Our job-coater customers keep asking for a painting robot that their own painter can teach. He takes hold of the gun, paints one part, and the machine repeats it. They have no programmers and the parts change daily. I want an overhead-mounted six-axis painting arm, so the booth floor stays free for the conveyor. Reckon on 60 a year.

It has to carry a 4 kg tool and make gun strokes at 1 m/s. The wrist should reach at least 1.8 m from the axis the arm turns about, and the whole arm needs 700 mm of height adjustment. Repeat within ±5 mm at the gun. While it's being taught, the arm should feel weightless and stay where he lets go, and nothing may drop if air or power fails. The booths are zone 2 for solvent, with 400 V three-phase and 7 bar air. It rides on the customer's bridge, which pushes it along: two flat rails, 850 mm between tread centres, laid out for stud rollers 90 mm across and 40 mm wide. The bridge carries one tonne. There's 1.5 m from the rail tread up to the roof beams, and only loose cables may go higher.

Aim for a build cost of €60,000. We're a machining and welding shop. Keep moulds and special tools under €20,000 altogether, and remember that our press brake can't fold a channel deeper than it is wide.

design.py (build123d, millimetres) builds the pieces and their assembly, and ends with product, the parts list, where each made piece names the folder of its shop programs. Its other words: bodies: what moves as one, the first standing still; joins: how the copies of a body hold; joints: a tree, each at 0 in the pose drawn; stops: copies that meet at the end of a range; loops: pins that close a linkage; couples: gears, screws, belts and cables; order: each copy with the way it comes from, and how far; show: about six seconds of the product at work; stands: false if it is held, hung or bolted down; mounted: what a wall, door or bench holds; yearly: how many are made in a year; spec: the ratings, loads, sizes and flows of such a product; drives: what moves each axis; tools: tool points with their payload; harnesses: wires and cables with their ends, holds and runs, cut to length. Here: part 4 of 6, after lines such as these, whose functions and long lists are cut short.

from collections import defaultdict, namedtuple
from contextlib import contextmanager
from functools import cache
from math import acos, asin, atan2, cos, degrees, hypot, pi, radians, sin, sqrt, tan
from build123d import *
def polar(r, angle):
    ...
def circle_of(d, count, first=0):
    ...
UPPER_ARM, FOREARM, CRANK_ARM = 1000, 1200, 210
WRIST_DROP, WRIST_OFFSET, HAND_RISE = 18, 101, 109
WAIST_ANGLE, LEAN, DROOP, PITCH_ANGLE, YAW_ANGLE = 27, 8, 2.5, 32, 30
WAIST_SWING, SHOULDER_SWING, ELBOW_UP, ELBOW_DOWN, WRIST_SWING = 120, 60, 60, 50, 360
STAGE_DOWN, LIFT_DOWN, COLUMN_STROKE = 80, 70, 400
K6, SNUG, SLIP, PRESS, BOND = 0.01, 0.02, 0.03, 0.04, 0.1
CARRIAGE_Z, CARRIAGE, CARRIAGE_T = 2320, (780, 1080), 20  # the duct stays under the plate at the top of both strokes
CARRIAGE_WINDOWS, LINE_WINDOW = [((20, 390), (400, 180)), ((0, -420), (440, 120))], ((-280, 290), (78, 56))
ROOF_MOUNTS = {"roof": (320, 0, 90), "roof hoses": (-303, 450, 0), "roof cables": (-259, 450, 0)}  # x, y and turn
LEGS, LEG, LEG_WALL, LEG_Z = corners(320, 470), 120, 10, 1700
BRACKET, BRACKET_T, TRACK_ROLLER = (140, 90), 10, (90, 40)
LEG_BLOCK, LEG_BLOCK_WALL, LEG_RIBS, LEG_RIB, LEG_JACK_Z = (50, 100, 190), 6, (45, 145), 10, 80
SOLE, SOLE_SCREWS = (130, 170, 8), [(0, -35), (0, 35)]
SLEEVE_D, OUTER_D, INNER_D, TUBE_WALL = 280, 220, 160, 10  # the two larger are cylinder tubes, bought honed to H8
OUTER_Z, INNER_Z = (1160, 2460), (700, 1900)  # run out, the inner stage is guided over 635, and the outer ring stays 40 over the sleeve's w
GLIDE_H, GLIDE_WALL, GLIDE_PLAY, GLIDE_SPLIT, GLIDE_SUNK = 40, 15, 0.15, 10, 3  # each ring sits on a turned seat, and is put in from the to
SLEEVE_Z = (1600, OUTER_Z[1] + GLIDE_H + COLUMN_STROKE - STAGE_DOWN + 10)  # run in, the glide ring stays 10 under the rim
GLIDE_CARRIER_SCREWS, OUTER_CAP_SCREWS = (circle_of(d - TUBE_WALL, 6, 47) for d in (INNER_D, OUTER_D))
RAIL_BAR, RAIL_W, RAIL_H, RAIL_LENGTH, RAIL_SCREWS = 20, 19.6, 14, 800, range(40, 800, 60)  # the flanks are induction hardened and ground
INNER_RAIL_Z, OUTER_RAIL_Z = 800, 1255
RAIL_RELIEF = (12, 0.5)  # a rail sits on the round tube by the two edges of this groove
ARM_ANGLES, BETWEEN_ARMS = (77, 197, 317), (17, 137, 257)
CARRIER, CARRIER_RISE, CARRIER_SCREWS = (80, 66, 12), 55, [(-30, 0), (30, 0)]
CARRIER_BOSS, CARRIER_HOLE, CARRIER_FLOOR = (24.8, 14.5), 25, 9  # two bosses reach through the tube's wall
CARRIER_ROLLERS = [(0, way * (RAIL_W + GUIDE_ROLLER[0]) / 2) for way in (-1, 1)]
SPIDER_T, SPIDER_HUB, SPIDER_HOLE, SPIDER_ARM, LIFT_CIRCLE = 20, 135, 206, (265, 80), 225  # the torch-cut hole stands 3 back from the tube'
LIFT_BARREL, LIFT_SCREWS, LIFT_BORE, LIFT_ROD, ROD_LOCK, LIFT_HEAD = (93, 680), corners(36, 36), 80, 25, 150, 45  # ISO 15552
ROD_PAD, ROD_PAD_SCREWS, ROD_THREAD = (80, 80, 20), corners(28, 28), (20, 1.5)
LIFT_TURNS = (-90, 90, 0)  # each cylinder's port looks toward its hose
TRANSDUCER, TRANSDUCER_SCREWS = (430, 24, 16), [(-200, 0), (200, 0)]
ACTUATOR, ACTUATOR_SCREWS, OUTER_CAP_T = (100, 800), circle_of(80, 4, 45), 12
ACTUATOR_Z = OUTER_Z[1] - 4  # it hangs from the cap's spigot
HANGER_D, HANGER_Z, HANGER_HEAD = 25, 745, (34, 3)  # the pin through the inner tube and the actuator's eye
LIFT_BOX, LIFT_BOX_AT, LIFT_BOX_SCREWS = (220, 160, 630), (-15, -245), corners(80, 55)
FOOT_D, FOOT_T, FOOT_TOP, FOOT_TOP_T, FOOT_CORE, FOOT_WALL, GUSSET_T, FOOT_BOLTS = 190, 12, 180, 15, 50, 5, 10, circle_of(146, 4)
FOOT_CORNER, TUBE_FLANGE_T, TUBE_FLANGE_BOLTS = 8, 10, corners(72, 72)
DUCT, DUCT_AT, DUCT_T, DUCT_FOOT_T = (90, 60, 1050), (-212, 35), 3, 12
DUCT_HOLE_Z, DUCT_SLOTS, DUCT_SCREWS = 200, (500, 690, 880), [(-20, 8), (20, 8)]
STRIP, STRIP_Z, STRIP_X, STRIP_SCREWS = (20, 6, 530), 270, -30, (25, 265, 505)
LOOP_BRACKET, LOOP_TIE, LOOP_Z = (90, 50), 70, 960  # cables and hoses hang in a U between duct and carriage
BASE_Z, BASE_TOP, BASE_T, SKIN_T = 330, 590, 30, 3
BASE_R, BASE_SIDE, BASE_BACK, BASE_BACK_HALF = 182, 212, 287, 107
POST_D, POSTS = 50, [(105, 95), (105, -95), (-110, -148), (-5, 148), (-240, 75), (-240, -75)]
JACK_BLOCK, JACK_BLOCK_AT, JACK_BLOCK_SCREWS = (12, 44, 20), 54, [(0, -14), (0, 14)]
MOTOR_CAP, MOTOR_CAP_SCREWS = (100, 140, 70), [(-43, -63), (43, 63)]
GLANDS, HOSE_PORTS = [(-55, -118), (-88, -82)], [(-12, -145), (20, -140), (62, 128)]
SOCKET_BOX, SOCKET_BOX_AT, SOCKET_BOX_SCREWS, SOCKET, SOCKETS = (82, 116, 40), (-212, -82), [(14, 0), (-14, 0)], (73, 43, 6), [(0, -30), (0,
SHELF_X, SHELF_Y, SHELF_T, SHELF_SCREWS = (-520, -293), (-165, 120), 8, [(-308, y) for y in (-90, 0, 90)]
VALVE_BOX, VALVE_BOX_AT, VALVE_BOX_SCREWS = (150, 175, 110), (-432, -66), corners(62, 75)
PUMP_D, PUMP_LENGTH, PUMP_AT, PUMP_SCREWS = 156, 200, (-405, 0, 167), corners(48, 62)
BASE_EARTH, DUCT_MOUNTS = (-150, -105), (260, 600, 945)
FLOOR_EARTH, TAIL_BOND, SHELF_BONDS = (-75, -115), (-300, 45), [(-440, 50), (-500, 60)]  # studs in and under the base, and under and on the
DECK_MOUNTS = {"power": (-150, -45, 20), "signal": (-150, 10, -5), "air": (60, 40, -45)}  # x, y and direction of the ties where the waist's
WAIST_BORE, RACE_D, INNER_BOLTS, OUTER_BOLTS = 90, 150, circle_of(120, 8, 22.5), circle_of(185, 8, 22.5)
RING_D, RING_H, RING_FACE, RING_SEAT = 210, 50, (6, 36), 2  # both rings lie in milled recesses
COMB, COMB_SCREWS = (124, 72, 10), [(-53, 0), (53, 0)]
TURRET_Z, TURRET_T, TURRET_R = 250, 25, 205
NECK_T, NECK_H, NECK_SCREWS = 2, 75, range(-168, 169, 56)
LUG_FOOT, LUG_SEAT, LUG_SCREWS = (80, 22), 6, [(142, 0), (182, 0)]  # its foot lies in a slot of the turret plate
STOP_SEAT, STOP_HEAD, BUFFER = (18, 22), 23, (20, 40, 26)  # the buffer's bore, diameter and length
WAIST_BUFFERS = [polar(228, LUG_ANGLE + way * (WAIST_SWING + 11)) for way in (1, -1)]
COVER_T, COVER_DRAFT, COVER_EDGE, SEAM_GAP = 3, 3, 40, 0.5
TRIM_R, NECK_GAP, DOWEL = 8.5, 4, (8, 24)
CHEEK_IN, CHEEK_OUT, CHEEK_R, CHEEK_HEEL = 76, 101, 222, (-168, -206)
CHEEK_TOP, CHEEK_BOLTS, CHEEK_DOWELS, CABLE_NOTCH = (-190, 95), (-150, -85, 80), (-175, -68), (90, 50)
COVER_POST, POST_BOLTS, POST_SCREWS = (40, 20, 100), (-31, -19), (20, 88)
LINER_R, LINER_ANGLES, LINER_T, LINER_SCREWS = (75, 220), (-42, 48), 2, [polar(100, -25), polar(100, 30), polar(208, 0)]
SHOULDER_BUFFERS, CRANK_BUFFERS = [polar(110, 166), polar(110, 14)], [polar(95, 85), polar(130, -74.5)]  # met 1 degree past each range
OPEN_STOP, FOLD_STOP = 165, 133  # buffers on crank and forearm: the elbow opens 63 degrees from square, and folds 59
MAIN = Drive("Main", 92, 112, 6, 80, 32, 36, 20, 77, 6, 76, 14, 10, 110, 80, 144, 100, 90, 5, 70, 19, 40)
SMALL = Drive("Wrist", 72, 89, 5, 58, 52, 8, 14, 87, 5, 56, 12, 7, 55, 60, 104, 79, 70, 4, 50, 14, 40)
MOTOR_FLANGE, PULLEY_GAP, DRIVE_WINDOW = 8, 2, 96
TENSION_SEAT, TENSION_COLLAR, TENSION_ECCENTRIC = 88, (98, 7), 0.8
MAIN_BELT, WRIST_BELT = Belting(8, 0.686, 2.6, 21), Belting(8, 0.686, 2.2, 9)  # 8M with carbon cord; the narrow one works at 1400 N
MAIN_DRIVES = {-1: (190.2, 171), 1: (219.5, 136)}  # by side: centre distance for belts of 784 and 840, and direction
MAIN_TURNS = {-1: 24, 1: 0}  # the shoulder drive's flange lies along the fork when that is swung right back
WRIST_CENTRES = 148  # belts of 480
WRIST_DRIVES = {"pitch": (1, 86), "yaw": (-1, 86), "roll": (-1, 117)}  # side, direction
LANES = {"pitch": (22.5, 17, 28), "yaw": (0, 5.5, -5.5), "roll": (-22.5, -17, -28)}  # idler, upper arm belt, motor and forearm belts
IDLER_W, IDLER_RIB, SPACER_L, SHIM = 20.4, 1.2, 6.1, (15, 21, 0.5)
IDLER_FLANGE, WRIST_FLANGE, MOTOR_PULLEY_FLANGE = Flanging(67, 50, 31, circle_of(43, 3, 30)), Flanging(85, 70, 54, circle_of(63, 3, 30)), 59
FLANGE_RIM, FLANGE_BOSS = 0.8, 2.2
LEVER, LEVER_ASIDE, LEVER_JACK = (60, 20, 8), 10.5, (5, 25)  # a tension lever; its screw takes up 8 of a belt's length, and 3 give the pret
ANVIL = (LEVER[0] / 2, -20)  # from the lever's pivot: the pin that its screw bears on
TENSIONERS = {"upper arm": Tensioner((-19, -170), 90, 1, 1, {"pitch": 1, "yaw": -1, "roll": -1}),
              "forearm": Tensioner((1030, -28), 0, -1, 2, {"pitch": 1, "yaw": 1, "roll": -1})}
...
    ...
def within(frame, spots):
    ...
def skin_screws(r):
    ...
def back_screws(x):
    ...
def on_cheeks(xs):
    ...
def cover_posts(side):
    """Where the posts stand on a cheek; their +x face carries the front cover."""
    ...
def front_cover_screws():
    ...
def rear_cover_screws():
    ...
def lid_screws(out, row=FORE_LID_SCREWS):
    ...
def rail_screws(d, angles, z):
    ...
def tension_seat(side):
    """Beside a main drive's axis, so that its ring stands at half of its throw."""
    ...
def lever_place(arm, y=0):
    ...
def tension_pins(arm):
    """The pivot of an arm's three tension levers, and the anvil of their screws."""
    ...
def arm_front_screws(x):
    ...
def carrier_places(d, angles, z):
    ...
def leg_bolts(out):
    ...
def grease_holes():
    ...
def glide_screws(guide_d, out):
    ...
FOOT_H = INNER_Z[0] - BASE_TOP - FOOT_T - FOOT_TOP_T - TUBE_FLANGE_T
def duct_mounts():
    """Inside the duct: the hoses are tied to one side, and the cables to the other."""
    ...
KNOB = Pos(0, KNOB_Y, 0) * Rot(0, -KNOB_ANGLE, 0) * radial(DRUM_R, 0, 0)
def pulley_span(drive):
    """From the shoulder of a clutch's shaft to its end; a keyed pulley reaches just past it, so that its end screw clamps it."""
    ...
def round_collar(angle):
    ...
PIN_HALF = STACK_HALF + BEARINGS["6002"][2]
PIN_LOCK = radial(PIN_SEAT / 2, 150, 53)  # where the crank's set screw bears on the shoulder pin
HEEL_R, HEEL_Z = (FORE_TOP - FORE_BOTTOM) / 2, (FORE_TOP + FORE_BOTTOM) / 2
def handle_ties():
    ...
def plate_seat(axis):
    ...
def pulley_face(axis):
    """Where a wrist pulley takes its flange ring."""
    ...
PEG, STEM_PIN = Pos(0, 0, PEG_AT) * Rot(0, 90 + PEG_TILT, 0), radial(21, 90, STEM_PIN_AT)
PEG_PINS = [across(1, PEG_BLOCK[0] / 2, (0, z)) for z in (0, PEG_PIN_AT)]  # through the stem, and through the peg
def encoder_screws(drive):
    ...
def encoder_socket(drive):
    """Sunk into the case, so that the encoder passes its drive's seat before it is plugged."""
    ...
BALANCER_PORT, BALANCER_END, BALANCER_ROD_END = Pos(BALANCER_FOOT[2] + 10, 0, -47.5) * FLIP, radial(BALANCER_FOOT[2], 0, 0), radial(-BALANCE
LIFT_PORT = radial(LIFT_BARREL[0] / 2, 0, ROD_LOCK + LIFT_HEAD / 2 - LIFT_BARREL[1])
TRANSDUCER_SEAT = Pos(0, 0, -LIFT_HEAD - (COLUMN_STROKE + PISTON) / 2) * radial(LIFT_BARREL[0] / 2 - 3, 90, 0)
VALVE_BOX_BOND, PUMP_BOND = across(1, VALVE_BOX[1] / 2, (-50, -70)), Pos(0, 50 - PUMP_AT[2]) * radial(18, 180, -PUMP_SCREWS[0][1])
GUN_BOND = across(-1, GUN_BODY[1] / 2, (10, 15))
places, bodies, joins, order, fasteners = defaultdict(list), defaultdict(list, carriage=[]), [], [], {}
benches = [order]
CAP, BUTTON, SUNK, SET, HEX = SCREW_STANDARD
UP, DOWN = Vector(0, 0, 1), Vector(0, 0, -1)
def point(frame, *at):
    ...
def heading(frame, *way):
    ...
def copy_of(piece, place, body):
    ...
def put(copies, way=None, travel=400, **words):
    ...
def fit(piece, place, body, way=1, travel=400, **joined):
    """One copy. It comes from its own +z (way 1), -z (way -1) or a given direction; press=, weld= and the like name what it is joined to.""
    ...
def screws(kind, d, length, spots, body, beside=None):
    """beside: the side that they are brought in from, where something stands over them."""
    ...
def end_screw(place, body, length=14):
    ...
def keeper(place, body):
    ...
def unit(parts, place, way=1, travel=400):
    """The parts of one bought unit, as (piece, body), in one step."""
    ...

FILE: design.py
def bearing(size, place, inner, outer, way=1):
    """inner, outer: the body of each ring, and the copy that it is pressed to, if it isn't clamped.
    On the wrist's shafts of nominal size that is a push fit with retaining compound"""
    rings = unit([(f"Bearing {size} inner", inner[0]), (f"Bearing {size} outer", outer[0])], place, way)
    joins.extend([ring, seat[1], "press"] for ring, seat in zip(rings, (inner, outer)) if seat[1:])


def belt(piece, place, body):
    put([name := copy_of(piece, place, body)], in_place="threaded")
    return name


@contextmanager
def group(name, way, travel=400, **words):
    benches.append(steps := [])
    yield
    benches.pop()
    benches[-1].append({"group": name, "steps": steps})
    put(["@" + name], way, travel, **words)


def flange(piece, flanging, face, body):
    fit(piece, face, body)
    screws(SUNK, 3, 8, within(face, above(flanging.screws, FLANGE_RIM)), body)


def idler_stack(joint, frame, way, pin_body, fork, size):
    """Three double idlers and the fork's two bearings, all on one pin."""
    width, axle = BEARINGS["3202"][2], frame * across(1)
    with group(f"{joint} idlers", way):
        for axis in ("roll", "yaw", "pitch"):
            y, body = LANES[axis][0], f"{axis} {joint} idler"
            with group(body, heading(axle)):
                idlers[axis, joint] = fit("Double idler", axle * Pos(0, 0, y), body)
                bearing("3202", axle * Pos(0, 0, y - width / 2), [pin_body], [body, idlers[axis, joint]])
                for side in SIDES:
                    flange("Flange ring", IDLER_FLANGE, frame * across(side, side * y + IDLER_W / 2), body)
            if axis != "pitch":
                fit("Idler spacer", axle * Pos(0, 0, y + width / 2), pin_body)
                fit("Shim", axle * Pos(0, 0, y + width / 2 + SPACER_L), pin_body)
    for side in SIDES:
        fit("Idler spacer", frame * across(side, STACK_HALF - SPACER_L), pin_body)
        bearing(size, frame * across(side, STACK_HALF), [pin_body], ["upper arm", fork])


def lock(piece, place, body, *between):
    ring = fit(piece, place, body)
    joins.extend([ring, other, "clamp"] for other in between)


def drive_stack(axis, drive, place, frame, wheel, motor_turn):
    """Motor, reducer, clutch, joint encoder and the first wheel of one axis."""
    size, output, rotor, back = drive.name, f"{axis} output", f"{axis} rotor", heading(place) * -1
    with group(f"{axis} clutch", back):
        clocked = place * Rot(0, 0, ENCODER_SOCKETS[axis] - 90)
        clutch, shaft = unit([(f"{size} clutch", frame), (f"{size} clutch shaft", output)], clocked)
        encoder, hub = unit([(f"{size} encoder", frame), (f"{size} encoder hub", output)], clocked)
        joins.append([hub, shaft, "press"])
        screws(CAP, 3, 12, within(clocked, above(encoder_screws(drive), drive.nose_l + 6)), frame)
        wheel_copy, end = fit(wheel, clocked, output), pulley_span(drive)[1]
        if drive is MAIN:
            lock("Shaft locking assembly", clocked * Pos(0, 0, pulley_span(drive)[0] + SHAFT_LOCK_WEB), output, shaft, wheel_copy)
            fit("Pulley disc", place * Pos(0, 0, end), output)
            screws(BUTTON, 6, 16, [place * Pos(0, 0, end + PULLEY_DISC[1])], output)
        elif wheel == "Middle lane pulley":
            end_screw(place * Pos(0, 0, CHEEK_OUT), output, 28)
        else:
            end_screw(place * Pos(0, 0, end), output)
    gearbox, carrier, sun = unit([(f"{size} reducer", frame), (f"{size} reducer output", output), (f"{size} reducer input", rotor)], clocked, -1)
    grip = drive.clutch_l + drive.flange_l
    screws(CAP, drive.screw, 60 if drive is MAIN else 25, within(place, below(circle_of(drive.bolt, 4, 45), -grip)), frame)
    motor_place = place * Rot(0, 0, motor_turn)
    motor = unit([(f"{size} motor", frame), (f"{size} motor rotor", rotor)], motor_place, -1)
    joins.append([sun, motor[1], "clamp"])
    screws(CAP, drive.motor_screw, 16, within(place, below(circle_of(drive.motor_bolt, 4, 45), -drive.clutch_l - drive.reducer_l - MOTOR_FLANGE)), frame)
    stacks[axis] = Stack(drive, place, frame, motor, motor_place, gearbox, [sun, carrier], wheel_copy, clutch, encoder, clocked * encoder_socket(drive))


def tension_levers(arm, frame, pin, way):
    """One for each belt, so that each is set by itself."""
    (pivot, anvil), (*_, lane, sides) = tension_pins(arm), TENSIONERS[arm]
    fit(pin, frame * across(1, 0, anvil), arm, way)
    with group(f"{arm} levers", way):
        fit(pin, frame * across(1, 0, pivot), arm)
        for axis in ("roll", "yaw", "pitch"):
            y, side = LANES[axis][lane], sides[axis]
            lever, middle = frame * lever_place(arm, y + side * LEVER_ASIDE), (lever_place(arm) * Pos(LEVER[0], 0)).position
            with group(f"{axis} {arm} lever", heading(frame, 0, 1, 0)):
                fit("Tension lever", lever, arm)
                place = frame * across(side, side * y, (middle.X, middle.Z))
                rollers[axis, arm] = unit([("Tensioner stud", arm), ("Tensioner roller", f"{axis} {arm} roller")], place, -1)[1], place
                screws(SET, *LEVER_JACK, [lever * across(1, ANVIL[1] + ROLLER_PIN_D / 2 + LEVER_JACK[1], (ANVIL[0], 0))], arm)
            screws(SET, 4, 8, [lever * across(1, ROLLER_PIN_D / 2 + 8)], arm)


def in_mesh(gear, first, second):
    """The angle to turn the second mitre gear by, so that its teeth lie in the first one's gaps."""
    def bearing_on(one, other):
        way = Plane(one).to_local_coords(one.position + heading(other))
        return degrees(atan2(way.Y, way.X))
    step = 360 / gear.teeth
    return (bearing_on(first, second) + bearing_on(second, first)) % step - step / 2


def dog_screw(place, z, body):
    fit("Dog screw", place * radial(BIG_MITRE.bore / 2, 0, z), body, travel=11)


def spring_pin(place, z, body, *through):
    pin = fit("Spring pin", place * radial(SMALL_MITRE.hub / 2, 0, z), body, travel=60)
    joins.extend([pin, other, "press"] for other in through)


def mitre(gear, place, body, shaft, **path):
    put([name := copy_of("Large mitre gear" if gear is BIG_MITRE else "Small mitre gear", place, body)], None if path else heading(place) * -1, **path)
    if gear is BIG_MITRE:
        joins.append([name, shaft, "glue"])  # retaining compound fills the hexagon's play
        dog_screw(place, gear.pin_at, body)
    else:
        spring_pin(place, gear.pin_at, body, name, shaft)
    return name


def earth_stud(key, place, body):
    mounts[key] = fit("Earth stud", place, body, travel=12), place


def tie_mount(key, place, body, screw=4, beside=None):
    mounts[key] = fit("Tie mount" if screw == 4 else "Small tie mount", place, body, travel=20), place
    screws(BUTTON, screw, 12 if screw == 4 else 8, [place * Pos(0, 0, TIE_MOUNT[2] - screw)], body, beside)


def stop(place, body, plate):
    with group(f"stop {len(places['Stop pin']) + 1}", heading(place), 30):
        pin = fit("Stop pin", place, body, press=plate)
        fit("Stop buffer", place, body, -1, press=pin)


Stack = namedtuple("Stack", "drive place frame motor motor_place gearbox reducer wheel clutch encoder socket")
ENCODER_SOCKETS = {"shoulder": 90, "elbow": 0, "pitch": 180, "yaw": 0, "roll": -90, "waist": -90}  # where each looks
idlers, stacks, rollers, belts, balancers, mitres, mounts, guides, lift_valves = {}, {}, {}, {}, {}, {}, {}, [], []
HUBS = {-1: (UPPER, "upper arm", "shoulder"), 1: (CRANK, "crank", "elbow")}
TURRET_TOP = SHOULDER * Pos(0, 0, TURRET_Z + TURRET_T)

# ---- Shoulder fork, crank and their hubs
idler_stack("shoulder", UPPER, heading(UPPER), "crank", fit("Shoulder fork", UPPER, "upper arm"), "6002")
tension_levers("upper arm", UPPER, "Upper roller pin", heading(UPPER, 1, 0, 0))
for side, face, length in ((-1, HUB_FACE, 35), (1, PRONG_OUT, 20)):
    screws(SUNK, 5, length, [UPPER * across(side, face, at) for at in tension_pins("upper arm")], "upper arm")
with group("crank", Vector(0, 1, 0)):
    fit("Crank", CRANK * across(1), "crank")
    fit("Shoulder pin", CRANK * across(1), "crank")
    screws(SET, 6, 10, [CRANK * across(1) * PIN_LOCK * Pos(0, 0, 10)], "crank")
    fit("Crank pin", CRANK * across(1, 0, (CRANK_ARM, 0)), "crank", -1)
    fit("Thin nut M16", CRANK * across(1, HUB_FACE, (CRANK_ARM, 0)), "crank", travel=20)
    stop(CRANK * across(-1, -PRONG_OUT - 1, (OPEN_STOP, 0)), "crank", "Crank-1")
end_screw(CRANK * across(-1, PIN_HALF), "crank")

for side, (frame, body, axis) in HUBS.items():
    outward, cheek_face = Vector(0, side, 0), lambda at, side=side: SHOULDER * across(side, CHEEK_IN, at) * FLIP
    for place in within(frame * across(side), above(HUB_DOWELS, HUB_FACE - DOWEL[1] / 2)):
        fit("Dowel", place, body, press="Crank-1" if side > 0 else "Shoulder fork-1")
    hub = fit("Shoulder hub", frame * across(side), body)
    screws(CAP, 8, 16 if side > 0 else 20, within(frame * across(side), above(HUB_SCREWS, HUB_FACE + HUB_FLANGE[1] - 8.5)), body)
    housing = f"Bearing housing-{len(places['Bearing housing']) + 1}"
    bearing("32009", SHOULDER * across(side, HOUSING_Y[0]), [body, hub], ["turret", housing])
    with group(f"{axis} cheek", outward):
        plate = fit("Crank cheek" if side > 0 else "Shoulder cheek", SHOULDER * across(-1, -CHEEK_OUT if side > 0 else CHEEK_IN), "turret")
        fit("Bearing housing", SHOULDER * across(side), "turret")
        screws(CAP, 8, 25, within(SHOULDER * across(side), above(HOUSING_SCREWS, CHEEK_OUT + HOUSING_FLANGE[1])), "turret")
        for post in within(SHOULDER, cover_posts(side)):
            fit("Cover post", post, "turret")
            screws(CAP, 6, 35, within(post, below([(x, 0) for x in POST_BOLTS], CHEEK_IN - CHEEK_OUT)), "turret")
        for at in CRANK_BUFFERS if side > 0 else SHOULDER_BUFFERS:
            stop(cheek_face(at), "turret", plate)
        in_notch = above([(x, side * (CHEEK_IN + CHEEK_OUT) / 2) for x in NOTCH_MOUNTS], TURRET_Z - CABLE_NOTCH[1])
        for where, place in zip(("front", "rear", "rear notch", "front notch"), within(SHOULDER, [across(side, CHEEK_OUT, at, 90 * k) for k, at in enumerate(TIE_MOUNTS)] + in_notch)):
            tie_mount((side, where), place, "turret")
        if side > 0:
            fit("Slot liner", SHOULDER * across(-1, -CHEEK_IN), "turret")
            screws(BUTTON, 4, 8, [cheek_face(at) * Pos(0, 0, LINER_T) for at in LINER_SCREWS], "turret")
            fit("Hose clamp", cheek_face(HOSE_EXIT), "turret")
            screws(CAP, 4, 45, within(cheek_face(HOSE_EXIT), above([(x, 0) for x in HOSE_CLAMP_SCREWS], HOSE_CLAMP[2])), "turret")
            earth_stud("turret", cheek_face(CHEEK_BOND), "turret")
    bearing("32009", SHOULDER * across(side, HOUSING_Y[1] - BEARINGS["32009"][2]), [body, hub], ["turret", housing])
    fit("Locknut", frame * across(side, HOUSING_Y[1]), body)
    lock("Hub locking assembly", frame * across(side, HUB_LOCK_Y), body, hub, fit("Axis pulley", frame * across(side), body))

# ---- Turret plate and slewing ring
for x, y in on_cheeks(CHEEK_DOWELS):
    fit("Dowel", SHOULDER * Pos(x, y, TURRET_Z + 2 - DOWEL[1] / 2), "turret", press="Crank cheek-1" if y > 0 else "Shoulder cheek-1")
fit("Turret plate", SHOULDER * Pos(0, 0, TURRET_Z), "turret")
screws(CAP, 10, 35, within(TURRET_TOP, above(on_cheeks(CHEEK_BOLTS), -10.5)), "turret")
fit("Cable comb", COMB_SEAT := SHOULDER * Pos(0, 0, TURRET_Z - COMB[2]), "turret", Vector(1, 0, 0))
put([copy_of("End washer", place, "turret") for place in within(COMB_SEAT, below(COMB_SCREWS, 0))], DOWN, 5)
screws(HEX, 6, 25, within(COMB_SEAT, below(COMB_SCREWS, -END_WASHER[1])), "turret")
unit([("Slewing inner ring", "base"), ("Slewing gear ring", "turret")], TURRET_TOP * Pos(0, 0, -RING_SEAT))
places["Slewing inner ring"][0] *= Rot(0, 0, WAIST_ANGLE)
screws(CAP, 8, 50, within(TURRET_TOP, above(OUTER_BOLTS, RING_H - RING_SEAT - 12)), "turret")
NECK = SHOULDER * Pos(0, 0, TURRET_Z)
fit("Stop lug", NECK * LUG_SIDE, "turret")
screws(CAP, 12, 40, within(NECK * LUG_SIDE, above(LUG_SCREWS, TURRET_T - LUG_SEAT + LUG_FOOT[1])), "turret")
fit("Neck ring", NECK * NECK_SIDE, "turret")
screws(BUTTON, 4, 8, [NECK * NECK_SIDE * radial(TURRET_R + NECK_T, a, TURRET_T / 2) for a in NECK_SCREWS], "turret")

# ---- The five drives in the turret, and the balancers
for side, (frame, body, axis) in HUBS.items():
    drive_stack(axis, MAIN, SHOULDER * across(side, CHEEK_IN, polar(*MAIN_DRIVES[side]), MAIN_TURNS[side]), "turret", "Drive pulley", 90 + 90 * side)
    fit("Tension ring", place := SHOULDER * across(side, 0, tension_seat(side), MAIN_DRIVES[side][1] - 90), "turret")
    screws(SET, 4, 8, [place * round_collar(180) * Pos(0, 0, 8 - TENSION_ECCENTRIC - (TENSION_COLLAR[0] - MAIN.nose_d + SLIP) / 2)], "turret")
    belts[axis] = belt(f"{axis.capitalize()} belt", SHOULDER * across(side, MAIN_BELT_Y + MAIN_BELT.width / 2, turn=MAIN_DRIVES[side][1]), "turret")
for axis, (side, angle) in WRIST_DRIVES.items():
    wheel = "Middle lane pulley" if axis == "yaw" else "Outer lane pulley"
    drive_stack(axis, SMALL, SHOULDER * across(side, CHEEK_OUT, polar(WRIST_CENTRES, angle)) * FLIP, "turret", wheel, 90 - 90 * side)
    belts[axis] = belt("Wrist motor belt", SHOULDER * across(1, LANES[axis][2], turn=angle), "turret")
for side, (frame, body, axis) in HUBS.items():
    pin, anchor = frame * across(side) * Pos(*polar(*BALANCER_PINS[side])), SHOULDER * across(side, 0, polar(*BALANCER_POSTS[side]))
    fit("Balancer pin", pin, body)
    fit("Balancer post", anchor, "turret")
    line = pin.position - anchor.position
    barrel, rod = (Pos(end.position) * across(side, BALANCER_Y, turn=degrees(atan2(line.Z, line.X))) for end in (anchor, pin))
    name, case, piston = f"{axis.capitalize()} balancer", f"{axis} balancer", f"{axis} balancer rod"
    with group(case, heading(pin)):
        put([copy_of(name, barrel, case), copy_of(name + " rod", rod, piston)])
        foot = fit("Balancer foot", barrel, case, heading(barrel, -1, 0, 0))
        screws(CAP, 10, 20, within(barrel * BALANCER_END, below(BALANCER_SCREWS, -BALANCER_FOOT[1])), case)
        eye = fit("Balancer eye", rod * BALANCER_ROD_END, piston)
        fit("Eye bush", barrel * Pos(0, 0, -EYE_BUSH[2] / 2), case, press=foot)
        fit("Eye bush", rod * Pos(0, 0, -EYE_BUSH[2] / 2), piston, press=eye)
        fit("Burst valve", barrel * BALANCER_PORT, case)
    for end, on in ((pin, body), (anchor, "turret")):
        end_screw(end * Pos(0, 0, BALANCER_Y + BALANCER_EYE / 2 + 0.2), on)
    balancers[axis] = barrel, rod

# ---- Air and signal parts on the cheeks
for side in SIDES:
    fit("Regulator", place := SHOULDER * across(side, CHEEK_OUT, REGULATOR_AT, 90), "turret")
    screws(CAP, 4, 35, within(place, above(REGULATOR_SCREWS, 28)), "turret")
    earth_stud((side, "earth"), SHOULDER * across(side, CHEEK_OUT, EARTH_AT), "turret")
fit("Valve block", VALVES := SHOULDER * across(-1, CHEEK_OUT, VALVE_BLOCK_AT), "turret")
screws(CAP, 5, 50, within(VALVES, above(VALVE_BLOCK_SCREWS, VALVE_BLOCK[2])), "turret")
fit("Air tank", SHOULDER * across(-1, CHEEK_OUT, TANK_AT), "turret")
BOARD_SEAT = SHOULDER * across(1, CHEEK_OUT, BOARD_AT)
put([copy_of("Board spacer", place, "turret") for place in within(BOARD_SEAT, above(BOARD_SCREWS, 0))], heading(BOARD_SEAT))
with group("board", heading(BOARD_SEAT)):
    fit("Signal board", BOARD_SEAT * Pos(0, 0, BOARD_RISE), "turret")
    for place in within(BOARD_SEAT, above(BOARD_SOCKETS, BOARD_RISE + BOARD[2])):
        fit("Board socket", place, "turret", solder="Signal board-1")
screws(CAP, 3, 16, within(BOARD_SEAT, above(BOARD_SCREWS, BOARD_RISE + BOARD[2])), "turret")
fit("Board gasket", BOARD_SEAT, "turret")
fit("Board hood", BOARD_SEAT * Pos(0, 0, BOARD_GASKET), "turret")
screws(CAP, 4, 30, within(BOARD_SEAT, above(BOARD_HOOD_SCREWS, BOARD_GASKET + BOARD_HOOD[2])), "turret")

# ---- Base
with group("base", UP):
    fit("Bottom plate", BASE, "base")
    put([copy_of("Base post", place, "base") for place in within(BASE, above(POSTS, BASE_Z + BASE_T))], UP)
    screws(CAP, 12, 40, within(BASE, below(POSTS, BASE_Z + 12.5)), "base")
    for place in within(BASE, below(WAIST_BUFFERS, BASE_Z)):
        stop(place, "base", "Bottom plate-1")
    earth_stud("floor", BASE * Pos(*FLOOR_EARTH, BASE_Z + BASE_T), "base")
    earth_stud("tail", BASE * Pos(*TAIL_BOND, BASE_Z) * FLIP, "base")
screws(CAP, 10, 50, within(BASE, above(INNER_BOLTS, BASE_Z + BASE_T)), "base")
drive_stack("waist", MAIN, BASE * WAIST_DRIVE * Pos(0, 0, BASE_Z + BASE_T) * FLIP, "base", "Waist pinion", 180)
JACK = BASE * WAIST_DRIVE * Pos(0, 0, BASE_Z + BASE_T)
fit("Jack block", JACK * Pos(JACK_BLOCK_AT, 0), "base")
screws(CAP, 6, 30, within(JACK * Pos(JACK_BLOCK_AT, 0), above(JACK_BLOCK_SCREWS, JACK_BLOCK[2])), "base")
screws(SET, 6, 16, [JACK * radial(MAIN.square / 2 + 16, 0, JACK_BLOCK[2] / 2)], "base")
DECK = BASE * Pos(0, 0, BASE_TOP)
with group("top plate", UP):
    fit("Top plate", BASE, "base")
    earth_stud((0, "earth"), DECK * Pos(*BASE_EARTH, -BASE_T) * FLIP, "base")
    for line, (x, y, angle) in DECK_MOUNTS.items():
        tie_mount((0, line), DECK * Pos(x, y, -BASE_T) * Rot(0, 0, angle + 90) * FLIP, "base")
screws(CAP, 12, 40, within(DECK, above(POSTS, -12.5)), "base")
put([copy_of("Conduit gland", place, "base") for place in within(DECK, above(GLANDS, 0))], UP)
put([copy_of("Bulkhead union", place, "base") for place in within(DECK, above(HOSE_PORTS, 0))], UP)
fit("Socket box", SOCKET_SEAT := DECK * Pos(*SOCKET_BOX_AT), "base")
screws(CAP, 5, 50, within(SOCKET_SEAT, above(SOCKET_BOX_SCREWS, SOCKET_BOX[2])), "base")
SHELF = BASE * Pos(0, 0, BASE_Z + BASE_T)
fit("Shelf", SHELF, "base")
screws(CAP, 8, 20, within(SHELF, above(SHELF_SCREWS, SHELF_T)), "base")
fit("Paint valve box", SHELF * Pos(*VALVE_BOX_AT), "base", DOWN)
screws(BUTTON, 6, 16, within(SHELF * Pos(*VALVE_BOX_AT), above(VALVE_BOX_SCREWS, SHELF_T)), "base")
fit("Paint pump", PUMP := SHELF * Pos(0, 0, SHELF_T) * Pos(*PUMP_AT) * across(-1), "base", UP)
for x, y in PUMP_SCREWS:
    screws(CAP, 6, 12, [SHELF * Pos(*PUMP_AT[:2]) * Pos(x, y, SHELF_T + 6)], "base", heading(BASE, 0, 4 * y, 0))
for key, place in (("under shelf", SHELF * Pos(*SHELF_BONDS[0]) * FLIP), ("on shelf", SHELF * Pos(*SHELF_BONDS[1], SHELF_T)),
                   ("valve box", SHELF * Pos(*VALVE_BOX_AT) * VALVE_BOX_BOND), ("pump", PUMP * PUMP_BOND)):
    earth_stud(key, place, "base")

# ---- Upper arm and rod
with group("upper arm", heading(UPPER) * -1):
    fit("Upper arm", UPPER, "upper arm", glue="Shoulder fork-1")
    fit("Elbow fork", UPPER, "upper arm", -1, glue="Upper arm-1")
screws(BUTTON, 5, 14, [UPPER * across(side, ARM_WIDTH / 2, at) for side in SIDES for at in ARM_SCREWS], "upper arm")
screws(BUTTON, 4, 8, within(UPPER, arm_front_screws(ARM_DEPTH / 2)), "upper arm")
screws(BUTTON, 4, 6, [UPPER * across(-1, ARM_WIDTH / 2, at) for at in ARM_PLUGS], "upper arm")
screws(SUNK, 4, 10, [UPPER * across(-1, PRONG_OUT, at) for at in FORK_PLUGS], "upper arm")
earth_stud("upper arm", UPPER * across(1, ARM_WIDTH / 2, ARM_BOND), "upper arm")
for z, slant in ARM_CLAMPS:
    fit("Hose clamp", place := UPPER * across(1, ARM_WIDTH / 2, (0, z), slant), "upper arm")
    screws(CAP, 4, 45, within(place, above([(x, 0) for x in HOSE_CLAMP_SCREWS], HOSE_CLAMP[2])), "upper arm")
idler_stack("elbow", FORE, heading(UPPER) * -1, "forearm", "Elbow fork-1", "16006")
with group("rod", Vector(0, -1, 0), 20):
    fit("Rod frame", ROD * Rot(0, 0, 90) * across(-1), "rod")
    fit("Rod head", ROD, "rod")
    fit("Rod stem", ROD, "rod")
    fit("Thin nut M12", ROD * Pos(0, 0, -ROD_EYE_REACH) * FLIP, "rod", -1, 30)
    unit([("Upper rod end", "rod"), ("Upper rod end ball", "crank")], ROD * across(-1, turn=-90), heading(ROD))
    for side in SIDES:
        with group("far rod end" if side > 0 else "near rod end", heading(ROD) * -1):
            unit([("Lower rod end", "rod"), ("Lower rod end ball", "forearm")], ROD * across(side, ROD_HALF, (0, -UPPER_ARM), 90))
            fit("Thin nut M12", ROD * Pos(0, side * ROD_HALF, ROD_FOOT) * FLIP, "rod", -1, 30)
end_screw(CRANK * across(-1, ROD_EYE[2] / 2, (CRANK_ARM, 0)), "crank")

# ---- Forearm, with the three concentric shafts of the pitch axis
AXLE, TOOL = PITCH * across(1), HAND * Rot(0, 90, 0)
YAW_HUB, TRANSFER = YAW * Rot(0, 0, 90), YAW * Rot(0, 0, 90 - YAW_ANGLE)
APEX, TOP_APEX = Pos(0, 0, WRIST_OFFSET) * FLIP, Pos(0, 0, HAND_RISE) * FLIP
TUBE = AXLE * Rot(0, 0, TO_WINDOWS - in_mesh(BIG_MITRE, YAW_HUB, AXLE * APEX))
SHAFT = AXLE * Rot(0, 0, TO_WINDOWS - in_mesh(SMALL_MITRE, TRANSFER, AXLE * APEX))
FLANGE = TOOL * Rot(0, 0, in_mesh(SMALL_MITRE, TRANSFER * TOP_APEX, TOOL))


def wrist_head():
    """On the bench, each pulley is laid into its belt and slid in at its window; then the shafts are pushed through.
    A belt pulls with 780 N, and no bearing takes more of that than 1300 N."""
    head, bore = fit("Wrist head", WRIST, "forearm"), WRIST * across(1)
    for axis, size, shaft in (("yaw", "6902", ["yaw tube", "Yaw tube-1"]), ("pitch", "6807", ["wrist", "Pitch hub-1"])):
        with group(f"{axis} bearing plate", heading(bore)):
            plate = fit(f"{axis.capitalize()} bearing plate", bore, "forearm", glue=head)  # retaining compound
            bearing(size, bore * Pos(0, 0, plate_seat(axis)), shaft, ["forearm", plate])
    for axis, frame, body in (("roll", SHAFT, "roll shaft"), ("yaw", TUBE, "yaw tube"), ("pitch", AXLE, "wrist")):
        with group(f"{axis} pulley", heading(WRIST, -1, 0, 0)):
            fit(f"{axis.capitalize()} pulley", frame, body)
            flange("Wrist flange ring", WRIST_FLANGE, frame * pulley_face(axis), body)
    with group("pitch hub", heading(AXLE)):
        fit("Pitch cartridge", bore, "forearm")
        bearing("6811", AXLE * Pos(0, 0, PITCH_SHOULDER), ["wrist", "Pitch hub-1"], ["forearm", "Pitch cartridge-1"], -1)
        fit("Pitch hub", AXLE, "wrist")
        for y, way in zip(TUBE_BEARINGS, SIDES):
            bearing("6803", AXLE * Pos(0, 0, y), ["yaw tube", "Yaw tube-1"], ["wrist", "Pitch hub-1"], way)
    screws(BUTTON, 4, 12, within(bore, above(CARTRIDGE_SCREWS, CARTRIDGE_FACE)), "forearm")
    screws(CAP, 4, 35, within(AXLE, above(PITCH_PULLEY_SCREWS, PITCH_SCREW_SEAT)), "wrist")
    with group("yaw tube", heading(AXLE)):
        fit("Yaw tube", TUBE, "yaw tube", glue="Yaw pulley-1")
        mitres["tube"] = mitre(BIG_MITRE, TUBE * APEX, "yaw tube", "Yaw tube-1")
        for place in (Pos(0, 0, YAW_TUBE[0]) * FLIP, Pos(0, 0, YAW_TUBE[1])):
            fit("Flanged bush", TUBE * place, "yaw tube", press="Yaw tube-1")
    dog_screw(TUBE, YAW_PIN_Y, "yaw tube")
    with group("roll shaft", heading(AXLE)):
        fit("Roll shaft", SHAFT, "roll shaft")
        mitres["shaft"] = mitre(SMALL_MITRE, SHAFT * APEX, "roll shaft", "Roll shaft-1")
    spring_pin(SHAFT, ROLL_PIN_Y, "roll shaft", "Roll pulley-1", "Roll shaft-1")
    bearing("6000", WRIST * across(-1, FORE_WIDTH / 2 + 1 - BEARINGS["6000"][2]), ["roll shaft", "Roll shaft-1"], ["forearm", "Wrist cap-1"])
    fit("Wrist cap", WRIST * across(-1), "forearm")
    screws(BUTTON, 4, 12, within(WRIST * across(-1), above(WRIST_CAP_SCREWS, FORE_WIDTH / 2 + 4)), "forearm")
    fit("Blanking plug", WRIST * across(-1, FORE_WIDTH / 2 + 7), "forearm", press="Wrist cap-1")


with group("forearm", heading(UPPER) * -1):
    fit("Forearm near half", FORE, "forearm")
    fit("Forearm far half", FORE, "forearm", Vector(0, 1, 0), weld="Forearm near half-1")
    fit("Forearm heel", FORE * across(-1, 0, (0, HEEL_Z)), "forearm", heading(FORE, -1, 0, 0), weld="Forearm near half-1")
    joins.append(["Forearm heel-1", "Forearm far half-1", "weld"])
    fit("Rod pin", FORE * across(-1, 0, (CRANK_ARM, 0)), "forearm")
    for side in SIDES:
        fit("Rod sleeve", place := FORE * across(side, 0, (CRANK_ARM, 0)), "forearm")
        screws(BUTTON, 3, 10, within(place, above(CAP_SCREWS, FORE_WIDTH / 2 + CAP_FLANGE[1])), "forearm")
    for x in HOSE_CLIPS:
        fit("Tube clip", FORE * Pos(x, 0, HOSE_TUBE_Z) * Rot(0, 0, 90) * across(-1), "forearm", heading(FORE) * -1)
        screws(BUTTON, 5, 14, within(FORE, above([(x, y) for y in CLIP_SCREWS], FORE_BOTTOM + FORE_T)), "forearm")
    fit("Hose tube", FORE * radial(HOSE_TUBE_X[0], 0, HOSE_TUBE_Z), "forearm", travel=FOREARM)
    for place in within(FORE, below([(x, 0) for x in HOSE_CLIPS], HOSE_TUBE_Z - HOSE_TUBE_D / 2 - 5)):
        fit("Soft-tipped screw", place, "forearm", travel=8)
    put([clip := copy_of("Earthing clip", place := FORE * radial(EARTH_CLIP_X, 0, HOSE_TUBE_Z) * Rot(0, 0, 90), "forearm")], in_place="opened")
    joins.append([clip, "Hose tube-1", "clamp"])
    earth_stud("hose tube", place * radial(EARTH_CLIP_STUD, 0, 0), "forearm")
    fit("Handle socket", place := FORE * across(1, FORE_WIDTH / 2, HANDLE_SOCKET_AT), "forearm")
    screws(CAP, 4, 16, within(place, above(HANDLE_SOCKET_SCREWS, 12)), "forearm")
    for x, place in zip(HANDLE_TIES, within(FORE, handle_ties())):
        tie_mount((x, "handle"), place, "forearm", 3)
    for x, angle in zip(HOSE_TUBE_X, (180, 0)):
        fit("Tube grommet", FORE * Pos(x, 0) * radial(0, angle, HOSE_TUBE_Z), "forearm", travel=20, press="Hose tube-1")
    with group("fold stop", heading(FORE)):
        fit("Fold stop pin", FORE * across(1, 0, (FOLD_STOP, 0)), "forearm")
        for side in SIDES:
            fit("Stop buffer", FORE * across(side, FORE_WIDTH / 2 - FORE_T - BUFFER[2], (FOLD_STOP, 0)), "forearm", press="Fold stop pin-1")
    screws(BUTTON, 6, 16, [FORE * across(side, FORE_WIDTH / 2, (FOLD_STOP, 0)) for side in SIDES], "forearm")
    earth_stud("forearm", FORE * Pos(*FORE_BOND, FORE_BOTTOM) * FLIP, "forearm")
    tension_levers("forearm", FORE, "Fore roller pin", heading(FORE))
    screws(BUTTON, 5, 12, [FORE * across(side, FORE_WIDTH / 2, at) for side in SIDES for at in tension_pins("forearm")], "forearm")
    with group("wrist head", heading(FORE, 1, 0, 0)):
        wrist_head()
    screws(BUTTON, 5, 12, [WRIST * across(side, FORE_WIDTH / 2, at) for side in SIDES for at in HEAD_SCREWS], "forearm")
fit("Elbow pin", FORE * across(-1), "forearm")
for side in SIDES:
    fit("Elbow cap", place := FORE * across(side), "forearm")
    screws(BUTTON, 4, 10, within(place, above(ELBOW_SCREWS, FORE_WIDTH / 2 + CAP_FLANGE[1])), "forearm")
    keeper(place * Pos(0, 0, ELBOW_CAP_FACE), "forearm")
    fit("Washer M12", FORE * across(side, ROD_PIN_HALF, (CRANK_ARM, 0)), "forearm", heading(FORE) * -1)
    screws(CAP, 12, 35, [FORE * across(side, ROD_HALF + ROD_EYE[2] / 2, (CRANK_ARM, 0))], "forearm")

for axis, (_, upper_lane, fore_lane) in LANES.items():
    belts[axis, "upper arm"] = belt("Upper arm belt", UPPER * across(-1, -upper_lane), "upper arm")
    belts[axis, "forearm"] = belt("Forearm belt", FORE * across(-1, -fore_lane), "forearm")

# ---- Wrist: the two right-angle housings
with group("wrist", heading(AXLE)):
    fit("Pitch housing", AXLE, "wrist")
    with group("yaw neck", heading(YAW)):
        fit("Yaw neck", YAW_NECK := PITCH * Pos(0, WRIST_OFFSET, 0), "wrist")
        for z, way in zip(YAW_BEARINGS, SIDES):
            bearing("6805", YAW * Pos(0, 0, z), ["hand", "Yaw hub-1"], ["wrist", "Yaw neck-1"], way)
        fit("Yaw seal", YAW_NECK * Pos(0, 0, YAW_BEARINGS[1] + BEARINGS["6805"][2]), "wrist", press="Yaw neck-1")
    screws(CAP, 4, 12, within(YAW_NECK, above(NECK_FLANGE_SCREWS, DRUM_D / 2 + 4)), "wrist")
    with group("hand", heading(YAW)):
        fit("Yaw hub", YAW_HUB, "hand")
        fit("Flanged bush", YAW * Pos(0, 0, SMALL_MITRE.back + 1) * FLIP, "hand", press="Yaw hub-1")
        bearing("6900", YAW * Pos(0, 0, HAND_RISE - SMALL_MITRE.back - BEARINGS["6900"][2]), ["transfer shaft", "Transfer shaft-1"], ["hand", "Yaw hub-1"])
        fit("Transfer shaft", TRANSFER, "transfer shaft")
        mitres["top"] = mitre(SMALL_MITRE, TRANSFER * TOP_APEX, "transfer shaft", "Transfer shaft-1")
        fit("Hand housing", TOOL, "hand", heading(YAW))
        screws(SUNK, 4, 10, within(YAW_HUB, below(YAW_HUB_SCREWS, HAND_RISE - HAND_D / 2 - 4)), "hand")
        with group("nose", heading(TOOL)):
            fit("Hand nose", TOOL, "hand")
            for size, z, way in zip(("6900", "6802"), ROLL_BEARINGS, SIDES):
                bearing(size, TOOL * Pos(0, 0, z), ["flange", "Tool flange-1"], ["hand", "Hand nose-1"], way)
            fit("Roll seal", TOOL * Pos(0, 0, ROLL_BEARINGS[1] + BEARINGS["6802"][2]), "hand", press="Hand nose-1")
            fit("Tool flange", FLANGE, "flange")
            mitres["flange"] = mitre(SMALL_MITRE, FLANGE, "flange", "Tool flange-1")
        fit("Hand cap", TOOL * FLIP, "hand")
        for end in (TOOL, TOOL * FLIP):
            screws(CAP, 3, 10, within(end, above(HAND_SCREWS, HAND_HALF + LID_T)), "hand")
    through_lid = lambda drop: [list(heading(YAW) * -drop), list(heading(AXLE) * 200)]
    mitres["hub"] = mitre(BIG_MITRE, YAW_HUB, "hand", "Yaw hub-1", path=through_lid(BIG_MITRE.back - SHAFT_GAP + 1))
    mitres["bottom"] = mitre(SMALL_MITRE, TRANSFER, "transfer shaft", "Transfer shaft-1", path=through_lid(SMALL_MITRE.back - SHAFT_GAP + 1))
screws(CAP, 4, 10, within(AXLE, above(DRUM_SCREWS, DRUM_Y[0] + 4)), "wrist")
fit("Pitch lid", AXLE, "wrist")
screws(CAP, 3, 10, within(AXLE, above(DRUM_LID_SCREWS, DRUM_Y[1] + LID_T)), "wrist")

# ---- Gun
GUN = FLANGE * Rot(0, -90, 0)
fit("Stem flange", FLANGE, "flange")
screws(CAP, 6, 30, within(FLANGE, above(FLANGE_SCREWS, STEM_FLANGE_FACE)), "flange")
fit("Gun stem", FLANGE, "flange", glue="Stem flange-1")
fit("Long spring pin", FLANGE * STEM_PIN * Pos(0, 0, -1), "flange", travel=50, press="Stem flange-1")
fit("Peg block", FLANGE * PEG, "flange", heading(FLANGE), glue="Gun stem-1")
fit("Peg pin", FLANGE * PEG * PEG_PINS[0], "flange", travel=40, press="Peg block-1")
fit("Handle peg", FLANGE * PEG, "flange", glue="Peg block-1")
fit("Peg pin", FLANGE * PEG * PEG_PINS[1], "flange", travel=40, press="Peg block-1")
with group("gun", heading(FLANGE)):
    fit("Gun clamp", CLAMP := GUN * Pos(GUN_CLAMP_X, 0, 0), "flange")
    fit("Spray gun", FLANGE * Pos(-GUN_Z, 0, GUN_X), "flange", heading(GUN))
    screws(CAP, 5, 50, within(CLAMP, below(GUN_SCREWS, -GUN_CLAMP[2] / 2)), "flange")
    earth_stud("gun", FLANGE * Pos(-GUN_Z, 0, GUN_X) * GUN_BOND, "flange")
screws(SET, 6, 10, within(CLAMP, below([(x, 0) for x in GUN_SET_SCREWS], -STEM_FLAT - 10)), "flange")
put([copy_of("Gun hood", GUN, "flange")], in_place="tied")
put([copy_of("Hood tie", GUN * radial(HOOD[-1][0] + 2, 0, GUN_Z), "flange")], in_place="tied")
joins.append(["Hood tie-1", "Gun hood-1", "tie"])

# ---- Lids and covers
with group("forearm lid", heading(FORE * FORE_LID), 30):
    fit("Forearm lid", FORE * FORE_LID, "forearm")
    for place in within(FORE * FORE_LID, lid_screws(FORE_WIDTH / 2 - 2 * FORE_T)):
        fit("Clinch nut", place * FLIP, "forearm", travel=5, press="Forearm lid-1")
screws(BUTTON, 4, 8, within(FORE * FORE_LID, lid_screws(FORE_WIDTH / 2)), "forearm")
for place in within(FORE * FORE_LID, lid_screws(FORE_WIDTH / 2, FORE_PLUGS)):
    fit("Washer M4", place, "forearm", travel=5)
    screws(BUTTON, 4, 4, [place * Pos(0, 0, PLUG_WASHER[2])], "forearm")
fit("Upper arm lid", place := UPPER * radial(ARM_DEPTH / 2, 0, ARM_LID_Z), "upper arm", Vector(0, -1, 0))
screws(BUTTON, 4, 8, within(place, above([(x, 0) for x in ARM_LID_SCREWS], ARM_LID[2])), "upper arm")
with group("front cover", Vector(1, 0, 0)):
    fit("Front cover", SHOULDER, "turret")
    fit("Ball knob", SHOULDER * KNOB, "turret")
    screws(BUTTON, 8, 16, [SHOULDER * KNOB * Pos(0, 0, -COVER_T - 0.1) * FLIP], "turret")
fit("Rear cover", SHOULDER, "turret", Vector(-1, 0, 0))
screws(BUTTON, 5, 12, within(SHOULDER, front_cover_screws() + rear_cover_screws()), "turret")
fit("Rear skin", BASE, "base", UP)
fit("Front skin", BASE, "base", heading(BASE, 1, 0, 0), 600)
screws(BUTTON, 5, 12, within(BASE, skin_screws(BASE_R + SKIN_T) + back_screws(BASE_BACK + SKIN_T)), "base")
with group("motor cap", UP):
    fit("Motor cap", DECK * WAIST_DRIVE, "base")
    fit("Motor cap lid", place := DECK * WAIST_DRIVE * Pos(0, 0, MOTOR_CAP[2]), "base", weld="Motor cap-1")
screws(CAP, 5, 80, within(place, above(MOTOR_CAP_SCREWS, SKIN_T)), "base")

# ---- Column: each stage is welded aside, and lowered over the one before
def guide_rails(d, angles, rail_z, body):
    seat = sqrt(d ** 2 - RAIL_RELIEF[0] ** 2)
    for angle in angles:
        fit("Guide rail", place := BASE * Rot(0, 0, angle) * Pos((seat + RAIL_H) / 2, 0, rail_z), body, heading(place, 1, 0, 0))
    screws(SUNK, 6, 20, within(BASE, rail_screws(seat + 2 * RAIL_H, angles, rail_z)), body)


def glide_head(seat, ring, guide_d, top, spots, body):
    """Goes in from above, so that its ring never passes a weld."""
    with group(ring, UP, 700):
        fit(seat, place := BASE * Pos(0, 0, top), body)
        fit(ring, place, body)
        screws(SUNK, 6, 20, within(place, glide_screws(guide_d, GLIDE_WALL - GLIDE_SUNK)), body)
    screws(CAP, 5, 50, within(place, above(spots, GLIDE_H)), body)


def guide_rollers(d, angles, z, body, joint):
    for place in within(BASE, carrier_places(d, angles, z)):
        k = len(places["Roller carrier"]) + 1
        with group(f"carrier {k}", heading(place), 30):
            fit("Roller carrier", place, body)
            for seat in within(place, above(CARRIER_ROLLERS, -CARRIER_BOSS[1])):
                wheel = f"{body} roller {len(guides) + 1}"
                guides.append((wheel, body, seat, joint, [unit([("Guide roller stud", body), ("Guide roller", wheel)], seat, -1)[1], f"Guide rail-{k}"]))
                fit("Nut M6", seat * Pos(0, 0, CARRIER_FLOOR), body)
        screws(CAP, 8, 25, within(place, above(CARRIER_SCREWS, CARRIER[2])), body)


def loop_brackets(end, frame, onto, body):
    """A pair, as far apart as the duct's walls, that stand out along the frame's x. The ties on them face each other."""
    seats = [frame * across(-side, DUCT_T - DUCT[0] / 2) for side in SIDES]
    for place in seats:
        fit("Loop bracket", place, body, heading(frame, 1, 0, 0), weld=onto)
    for place, line in zip(seats, ("hoses", "cables")):
        tie_mount((0, f"{end} {line}"), place * Pos(LOOP_TIE, 0) * Rot(0, 0, 90 * (body == "carriage")), body, 3)


with group("foot", UP):
    fit("Foot flange", DECK, "base")
    fit("Foot core", DECK * Pos(0, 0, FOOT_T) * Rot(0, 0, 45), "base", weld="Foot flange-1")
    for angle in range(45, 360, 90):
        gusset = fit("Foot gusset", DECK * Pos(0, 0, FOOT_T) * Rot(0, 0, angle) * across(-1, -GUSSET_T / 2), "base", UP, weld="Foot flange-1")
        joins.append(["Foot top-1", gusset, "weld"])
    fit("Foot top", DECK * Pos(0, 0, FOOT_T + FOOT_H), "base", weld="Foot core-1")
for x, y in FOOT_BOLTS:
    screws(HEX, 16, 35, [DECK * Pos(x, y, FOOT_T)], "base", heading(BASE, 3 * x, 3 * y, 0))
with group("inner stage", UP):
    fit("Tube flange", place := BASE * Pos(0, 0, INNER_Z[0] - TUBE_FLANGE_T), "base")
    fit("Inner tube", BASE, "base", weld="Tube flange-1")
    guide_rails(INNER_D, ARM_ANGLES, INNER_RAIL_Z, "base")
for x, y in TUBE_FLANGE_BOLTS:
    screws(HEX, 12, 30, [BASE * Pos(x, y, INNER_Z[0])], "base", heading(BASE, 3 * x, 3 * y, 0))
with group("outer stage", UP, 1400):
    fit("Outer tube", BASE, "stage")
    fit("Spider", BASE * Pos(0, 0, OUTER_Z[0] - SPIDER_T), "stage", -1, weld="Outer tube-1")
    guide_rails(OUTER_D, BETWEEN_ARMS, OUTER_RAIL_Z, "stage")
    screws(BUTTON, 5, 12, within(BASE, grease_holes()), "stage")
guide_rollers(OUTER_D, ARM_ANGLES, OUTER_Z[0], "stage", "column lift")
glide_head("Glide carrier", "Inner glide ring", OUTER_D, INNER_Z[1], GLIDE_CARRIER_SCREWS, "base")
put([copy_of("Lift actuator", BASE * Pos(0, 0, ACTUATOR_Z), "stage"), copy_of("Lift actuator rod", BASE * Pos(0, 0, INNER_Z[0]), "base")], UP, 1800)
fit("Hanger pin", BASE * radial(0, 0, HANGER_Z), "base")
keeper(BASE * radial(INNER_D / 2 + 0.2, 180, HANGER_Z), "base")
LIFTS = [BASE * Rot(0, 0, angle) * Pos(LIFT_CIRCLE, 0) for angle in ARM_ANGLES]
for k, lift in enumerate(LIFTS, 1):
    barrel, pad = lift * Pos(0, 0, CARRIAGE_Z) * Rot(0, 0, LIFT_TURNS[k - 1]), lift * Pos(0, 0, OUTER_Z[0])
    with group(f"lift cylinder {k}", UP, 1400):
        put([copy_of("Lift cylinder", barrel, "carriage"), copy_of("Lift cylinder rod", pad, "stage")])
        fit("Thin nut M20", pad * Pos(0, 0, ROD_PAD[2]), "stage", -1, 40)
        fit("Rod pad", pad, "stage", -1, 40)
        lift_valves.append((fit("Lift burst valve", barrel * LIFT_PORT, "carriage"), barrel * LIFT_PORT))
        if k == len(LIFTS):
            fit("Stroke transducer", place := barrel * TRANSDUCER_SEAT, "carriage")
            screws(CAP, 4, 10, within(place, above(TRANSDUCER_SCREWS, TRANSDUCER[2] - 8.5)), "carriage")
    screws(BUTTON, 8, 35, within(pad, below(ROD_PAD_SCREWS, -SPIDER_T)), "stage")
with group("duct", heading(BASE, -1, 1, 0).normalized()):
    fit("Duct foot", DUCT_SEAT := DECK * Pos(*DUCT_AT), "base")
    fit("Cable duct", RISER := DUCT_SEAT * Pos(0, 0, DUCT_FOOT_T), "base", weld="Duct foot-1")
    loop_brackets("duct", RISER * Pos(0, DUCT[1] / 2, LOOP_Z) * Rot(0, 0, 90) * FLIP, "Cable duct-1", "base")
    for key, place in duct_mounts().items():
        tie_mount(key, RISER * place, "base", 3, heading(RISER, 0, 200, 0))
    fit("Wear strip", place := RISER * across(-1, DUCT[1] / 2, (STRIP_X, STRIP_Z)), "base")
    screws(SUNK, 3, 10, within(place, above([(0, y) for y in STRIP_SCREWS], STRIP[1])), "base")
screws(CAP, 8, 25, within(DUCT_SEAT, above(DUCT_SCREWS, DUCT_FOOT_T)), "base")
ROOF = BASE * Pos(0, 0, CARRIAGE_Z)
with group("carriage", UP, 900):
    fit("Carriage plate", ROOF, "carriage")
    fit("Sleeve", BASE, "carriage", -1, weld="Carriage plate-1")
    for x, y in LEGS:
        fit("Carriage leg", BASE * Pos(x, y, LEG_Z) * Rot(0, 0, 180 * (x < 0)), "carriage", -1, weld="Carriage plate-1")
        leg, inside = f"Carriage leg-{len(places['Carriage leg'])}", places["Carriage leg"][-1] * Pos(-LEG / 2, 0)
        block = fit("Leg block", inside * Pos(-LEG_BLOCK[0] / 2, 0), "carriage", -1, weld=leg)
        for z in LEG_RIBS:
            fit("Leg rib", inside * Pos(0, 0, z), "carriage", heading(inside, -1, 0, 0), 80, weld=block)
    loop_brackets("carriage", ROOF * Pos(*LINE_WINDOW[0]) * Rot(0, 0, -90) * Rot(0, 90, 0), "Carriage plate-1", "carriage")
    for k, foot in enumerate(places["Carriage leg"], 1):
        with group(f"roller bracket {k}", DOWN):
            bracket = fit("Roller bracket", place := foot * across(-1, 0, (0, -BRACKET[1] / 2)), "carriage")
            for y0 in (LEG / 2, -LEG / 2 - BRACKET_T):
                fit("Leg plate", foot * across(-1, y0), "carriage", UP, weld=bracket)
            fit("Track roller", place * radial(BRACKET[0] / 2, 0, 0), "carriage")
            put([copy_of("Lock nut M20", nut := place * radial(BRACKET[0] / 2 - BRACKET_T, 0, 0) * FLIP, "carriage")], path=[list(heading(nut) * 30), list(heading(place) * 150)])
            fit("Bracket sole", place := foot * Pos(0, 0, -BRACKET[1]) * FLIP, "carriage")
            screws(BUTTON, 8, 20, within(place, above(SOLE_SCREWS, SOLE[2])), "carriage")
        screws(HEX, 10, 20, within(foot, leg_bolts(LEG / 2 + BRACKET_T)), "carriage")
        with group(f"jack bolt {k}", heading(wall := foot * radial(LEG / 2 + LEG_BLOCK[0], 180, LEG_JACK_Z)), 40):
            screws(HEX, 10, 90, [wall * Pos(0, 0, 70)], "carriage")
            fit("Nut M10", wall, "carriage", -1, 40)
screws(CAP, 10, 35, [lift * spot for lift in LIFTS for spot in above(LIFT_SCREWS, CARRIAGE_Z + CARRIAGE_T)], "carriage")
guide_rollers(SLEEVE_D, BETWEEN_ARMS, SLEEVE_Z[0], "carriage", "column stage")
glide_head("Outer cap", "Outer glide ring", SLEEVE_D, OUTER_Z[1], OUTER_CAP_SCREWS, "stage")
screws(CAP, 8, 25, within(BASE, above(ACTUATOR_SCREWS, ACTUATOR_Z + OUTER_CAP_T)), "stage")
for name, (x, y, angle) in ROOF_MOUNTS.items():
    tie_mount((0, name), ROOF * Pos(x, y, CARRIAGE_T) * Rot(0, 0, angle), "carriage")
fit("Lift valve cabinet", LIFT_VALVES := ROOF * Pos(*LIFT_BOX_AT), "carriage", heading(BASE, 0, -1, 0))
screws(CAP, 8, 35, within(LIFT_VALVES, above(LIFT_BOX_SCREWS, CARRIAGE_T)), "carriage")


# ======== Joints and drive trains

SIDEWAYS = (0, -1, 0)  # about this, a positive turn swings the upper arm forward and the forearm up


def hinge(name, on, moves, frame, axis=SIDEWAYS, span=None):
    return {"name": name, "type": "hinge", "on": on, "moves": moves, "at": point(frame), "axis": list(axis), **({"range": span} if span else {})}


def slide(name, on, moves, frame, axis, span):
    return {**hinge(name, on, moves, frame, axis, span), "type": "slide"}


def by_belt(follower, drive, wheels, belt_copy, **words):
    couples.append({"follows": follower, "drive": drive, "between": wheels, "belt": belt_copy, **words})


# The body's slots are open, so the drives get torque only in replay, with the booth shut and empty.
# The wrist's ranges are the bare robot's; with gun hoses on, the controller allows about half of them
joints = [
    slide("column stage", "carriage", "stage", BASE * Pos(0, 0, OUTER_Z[1]), UP, [-STAGE_DOWN, COLUMN_STROKE - STAGE_DOWN]),
    slide("column lift", "stage", "base", BASE * Pos(0, 0, INNER_Z[1]), UP, [-LIFT_DOWN, COLUMN_STROKE - LIFT_DOWN]),
    hinge("waist", "base", "turret", TURRET_TOP, UP, [WAIST_ANGLE - WAIST_SWING, WAIST_ANGLE + WAIST_SWING]),
    hinge("shoulder", "turret", "upper arm", SHOULDER, span=[-SHOULDER_SWING - LEAN, SHOULDER_SWING - LEAN]),
    hinge("elbow", "turret", "crank", SHOULDER, span=[DROOP - ELBOW_DOWN, DROOP + ELBOW_UP]),
    hinge("forearm pivot", "upper arm", "forearm", FORE),
    hinge("rod pivot", "crank", "rod", ROD),
    hinge("pitch", "forearm", "wrist", WRIST, span=[-WRIST_SWING, WRIST_SWING]),
    # Nothing locks the yaw: the controller turns it fully only where gun and peg pass the forearm
    hinge("yaw", "wrist", "hand", YAW, heading(YAW), [-WRIST_SWING, WRIST_SWING]) | {"after": {"pitch": -90 - PITCH_ANGLE, "roll": 180}},
    hinge("roll", "hand", "flange", HAND, heading(TOOL), [-WRIST_SWING, WRIST_SWING]),
    hinge("yaw tube", "wrist", "yaw tube", WRIST),
    hinge("roll shaft", "yaw tube", "roll shaft", WRIST),
    hinge("transfer shaft", "hand", "transfer shaft", YAW, heading(YAW)),
]
stops = [{"joint": joint["name"], "at": at, "between": [f"{unit_name} rod-1", f"{unit_name}-1"]}
         for joint, unit_name in zip(joints, ("Lift cylinder", "Lift actuator")) for at in joint["range"]]
loops = [{"between": ["rod", "forearm"], "at": point(FORE, CRANK_ARM, -ROD_HALF, 0), "axis": SIDEWAYS}]
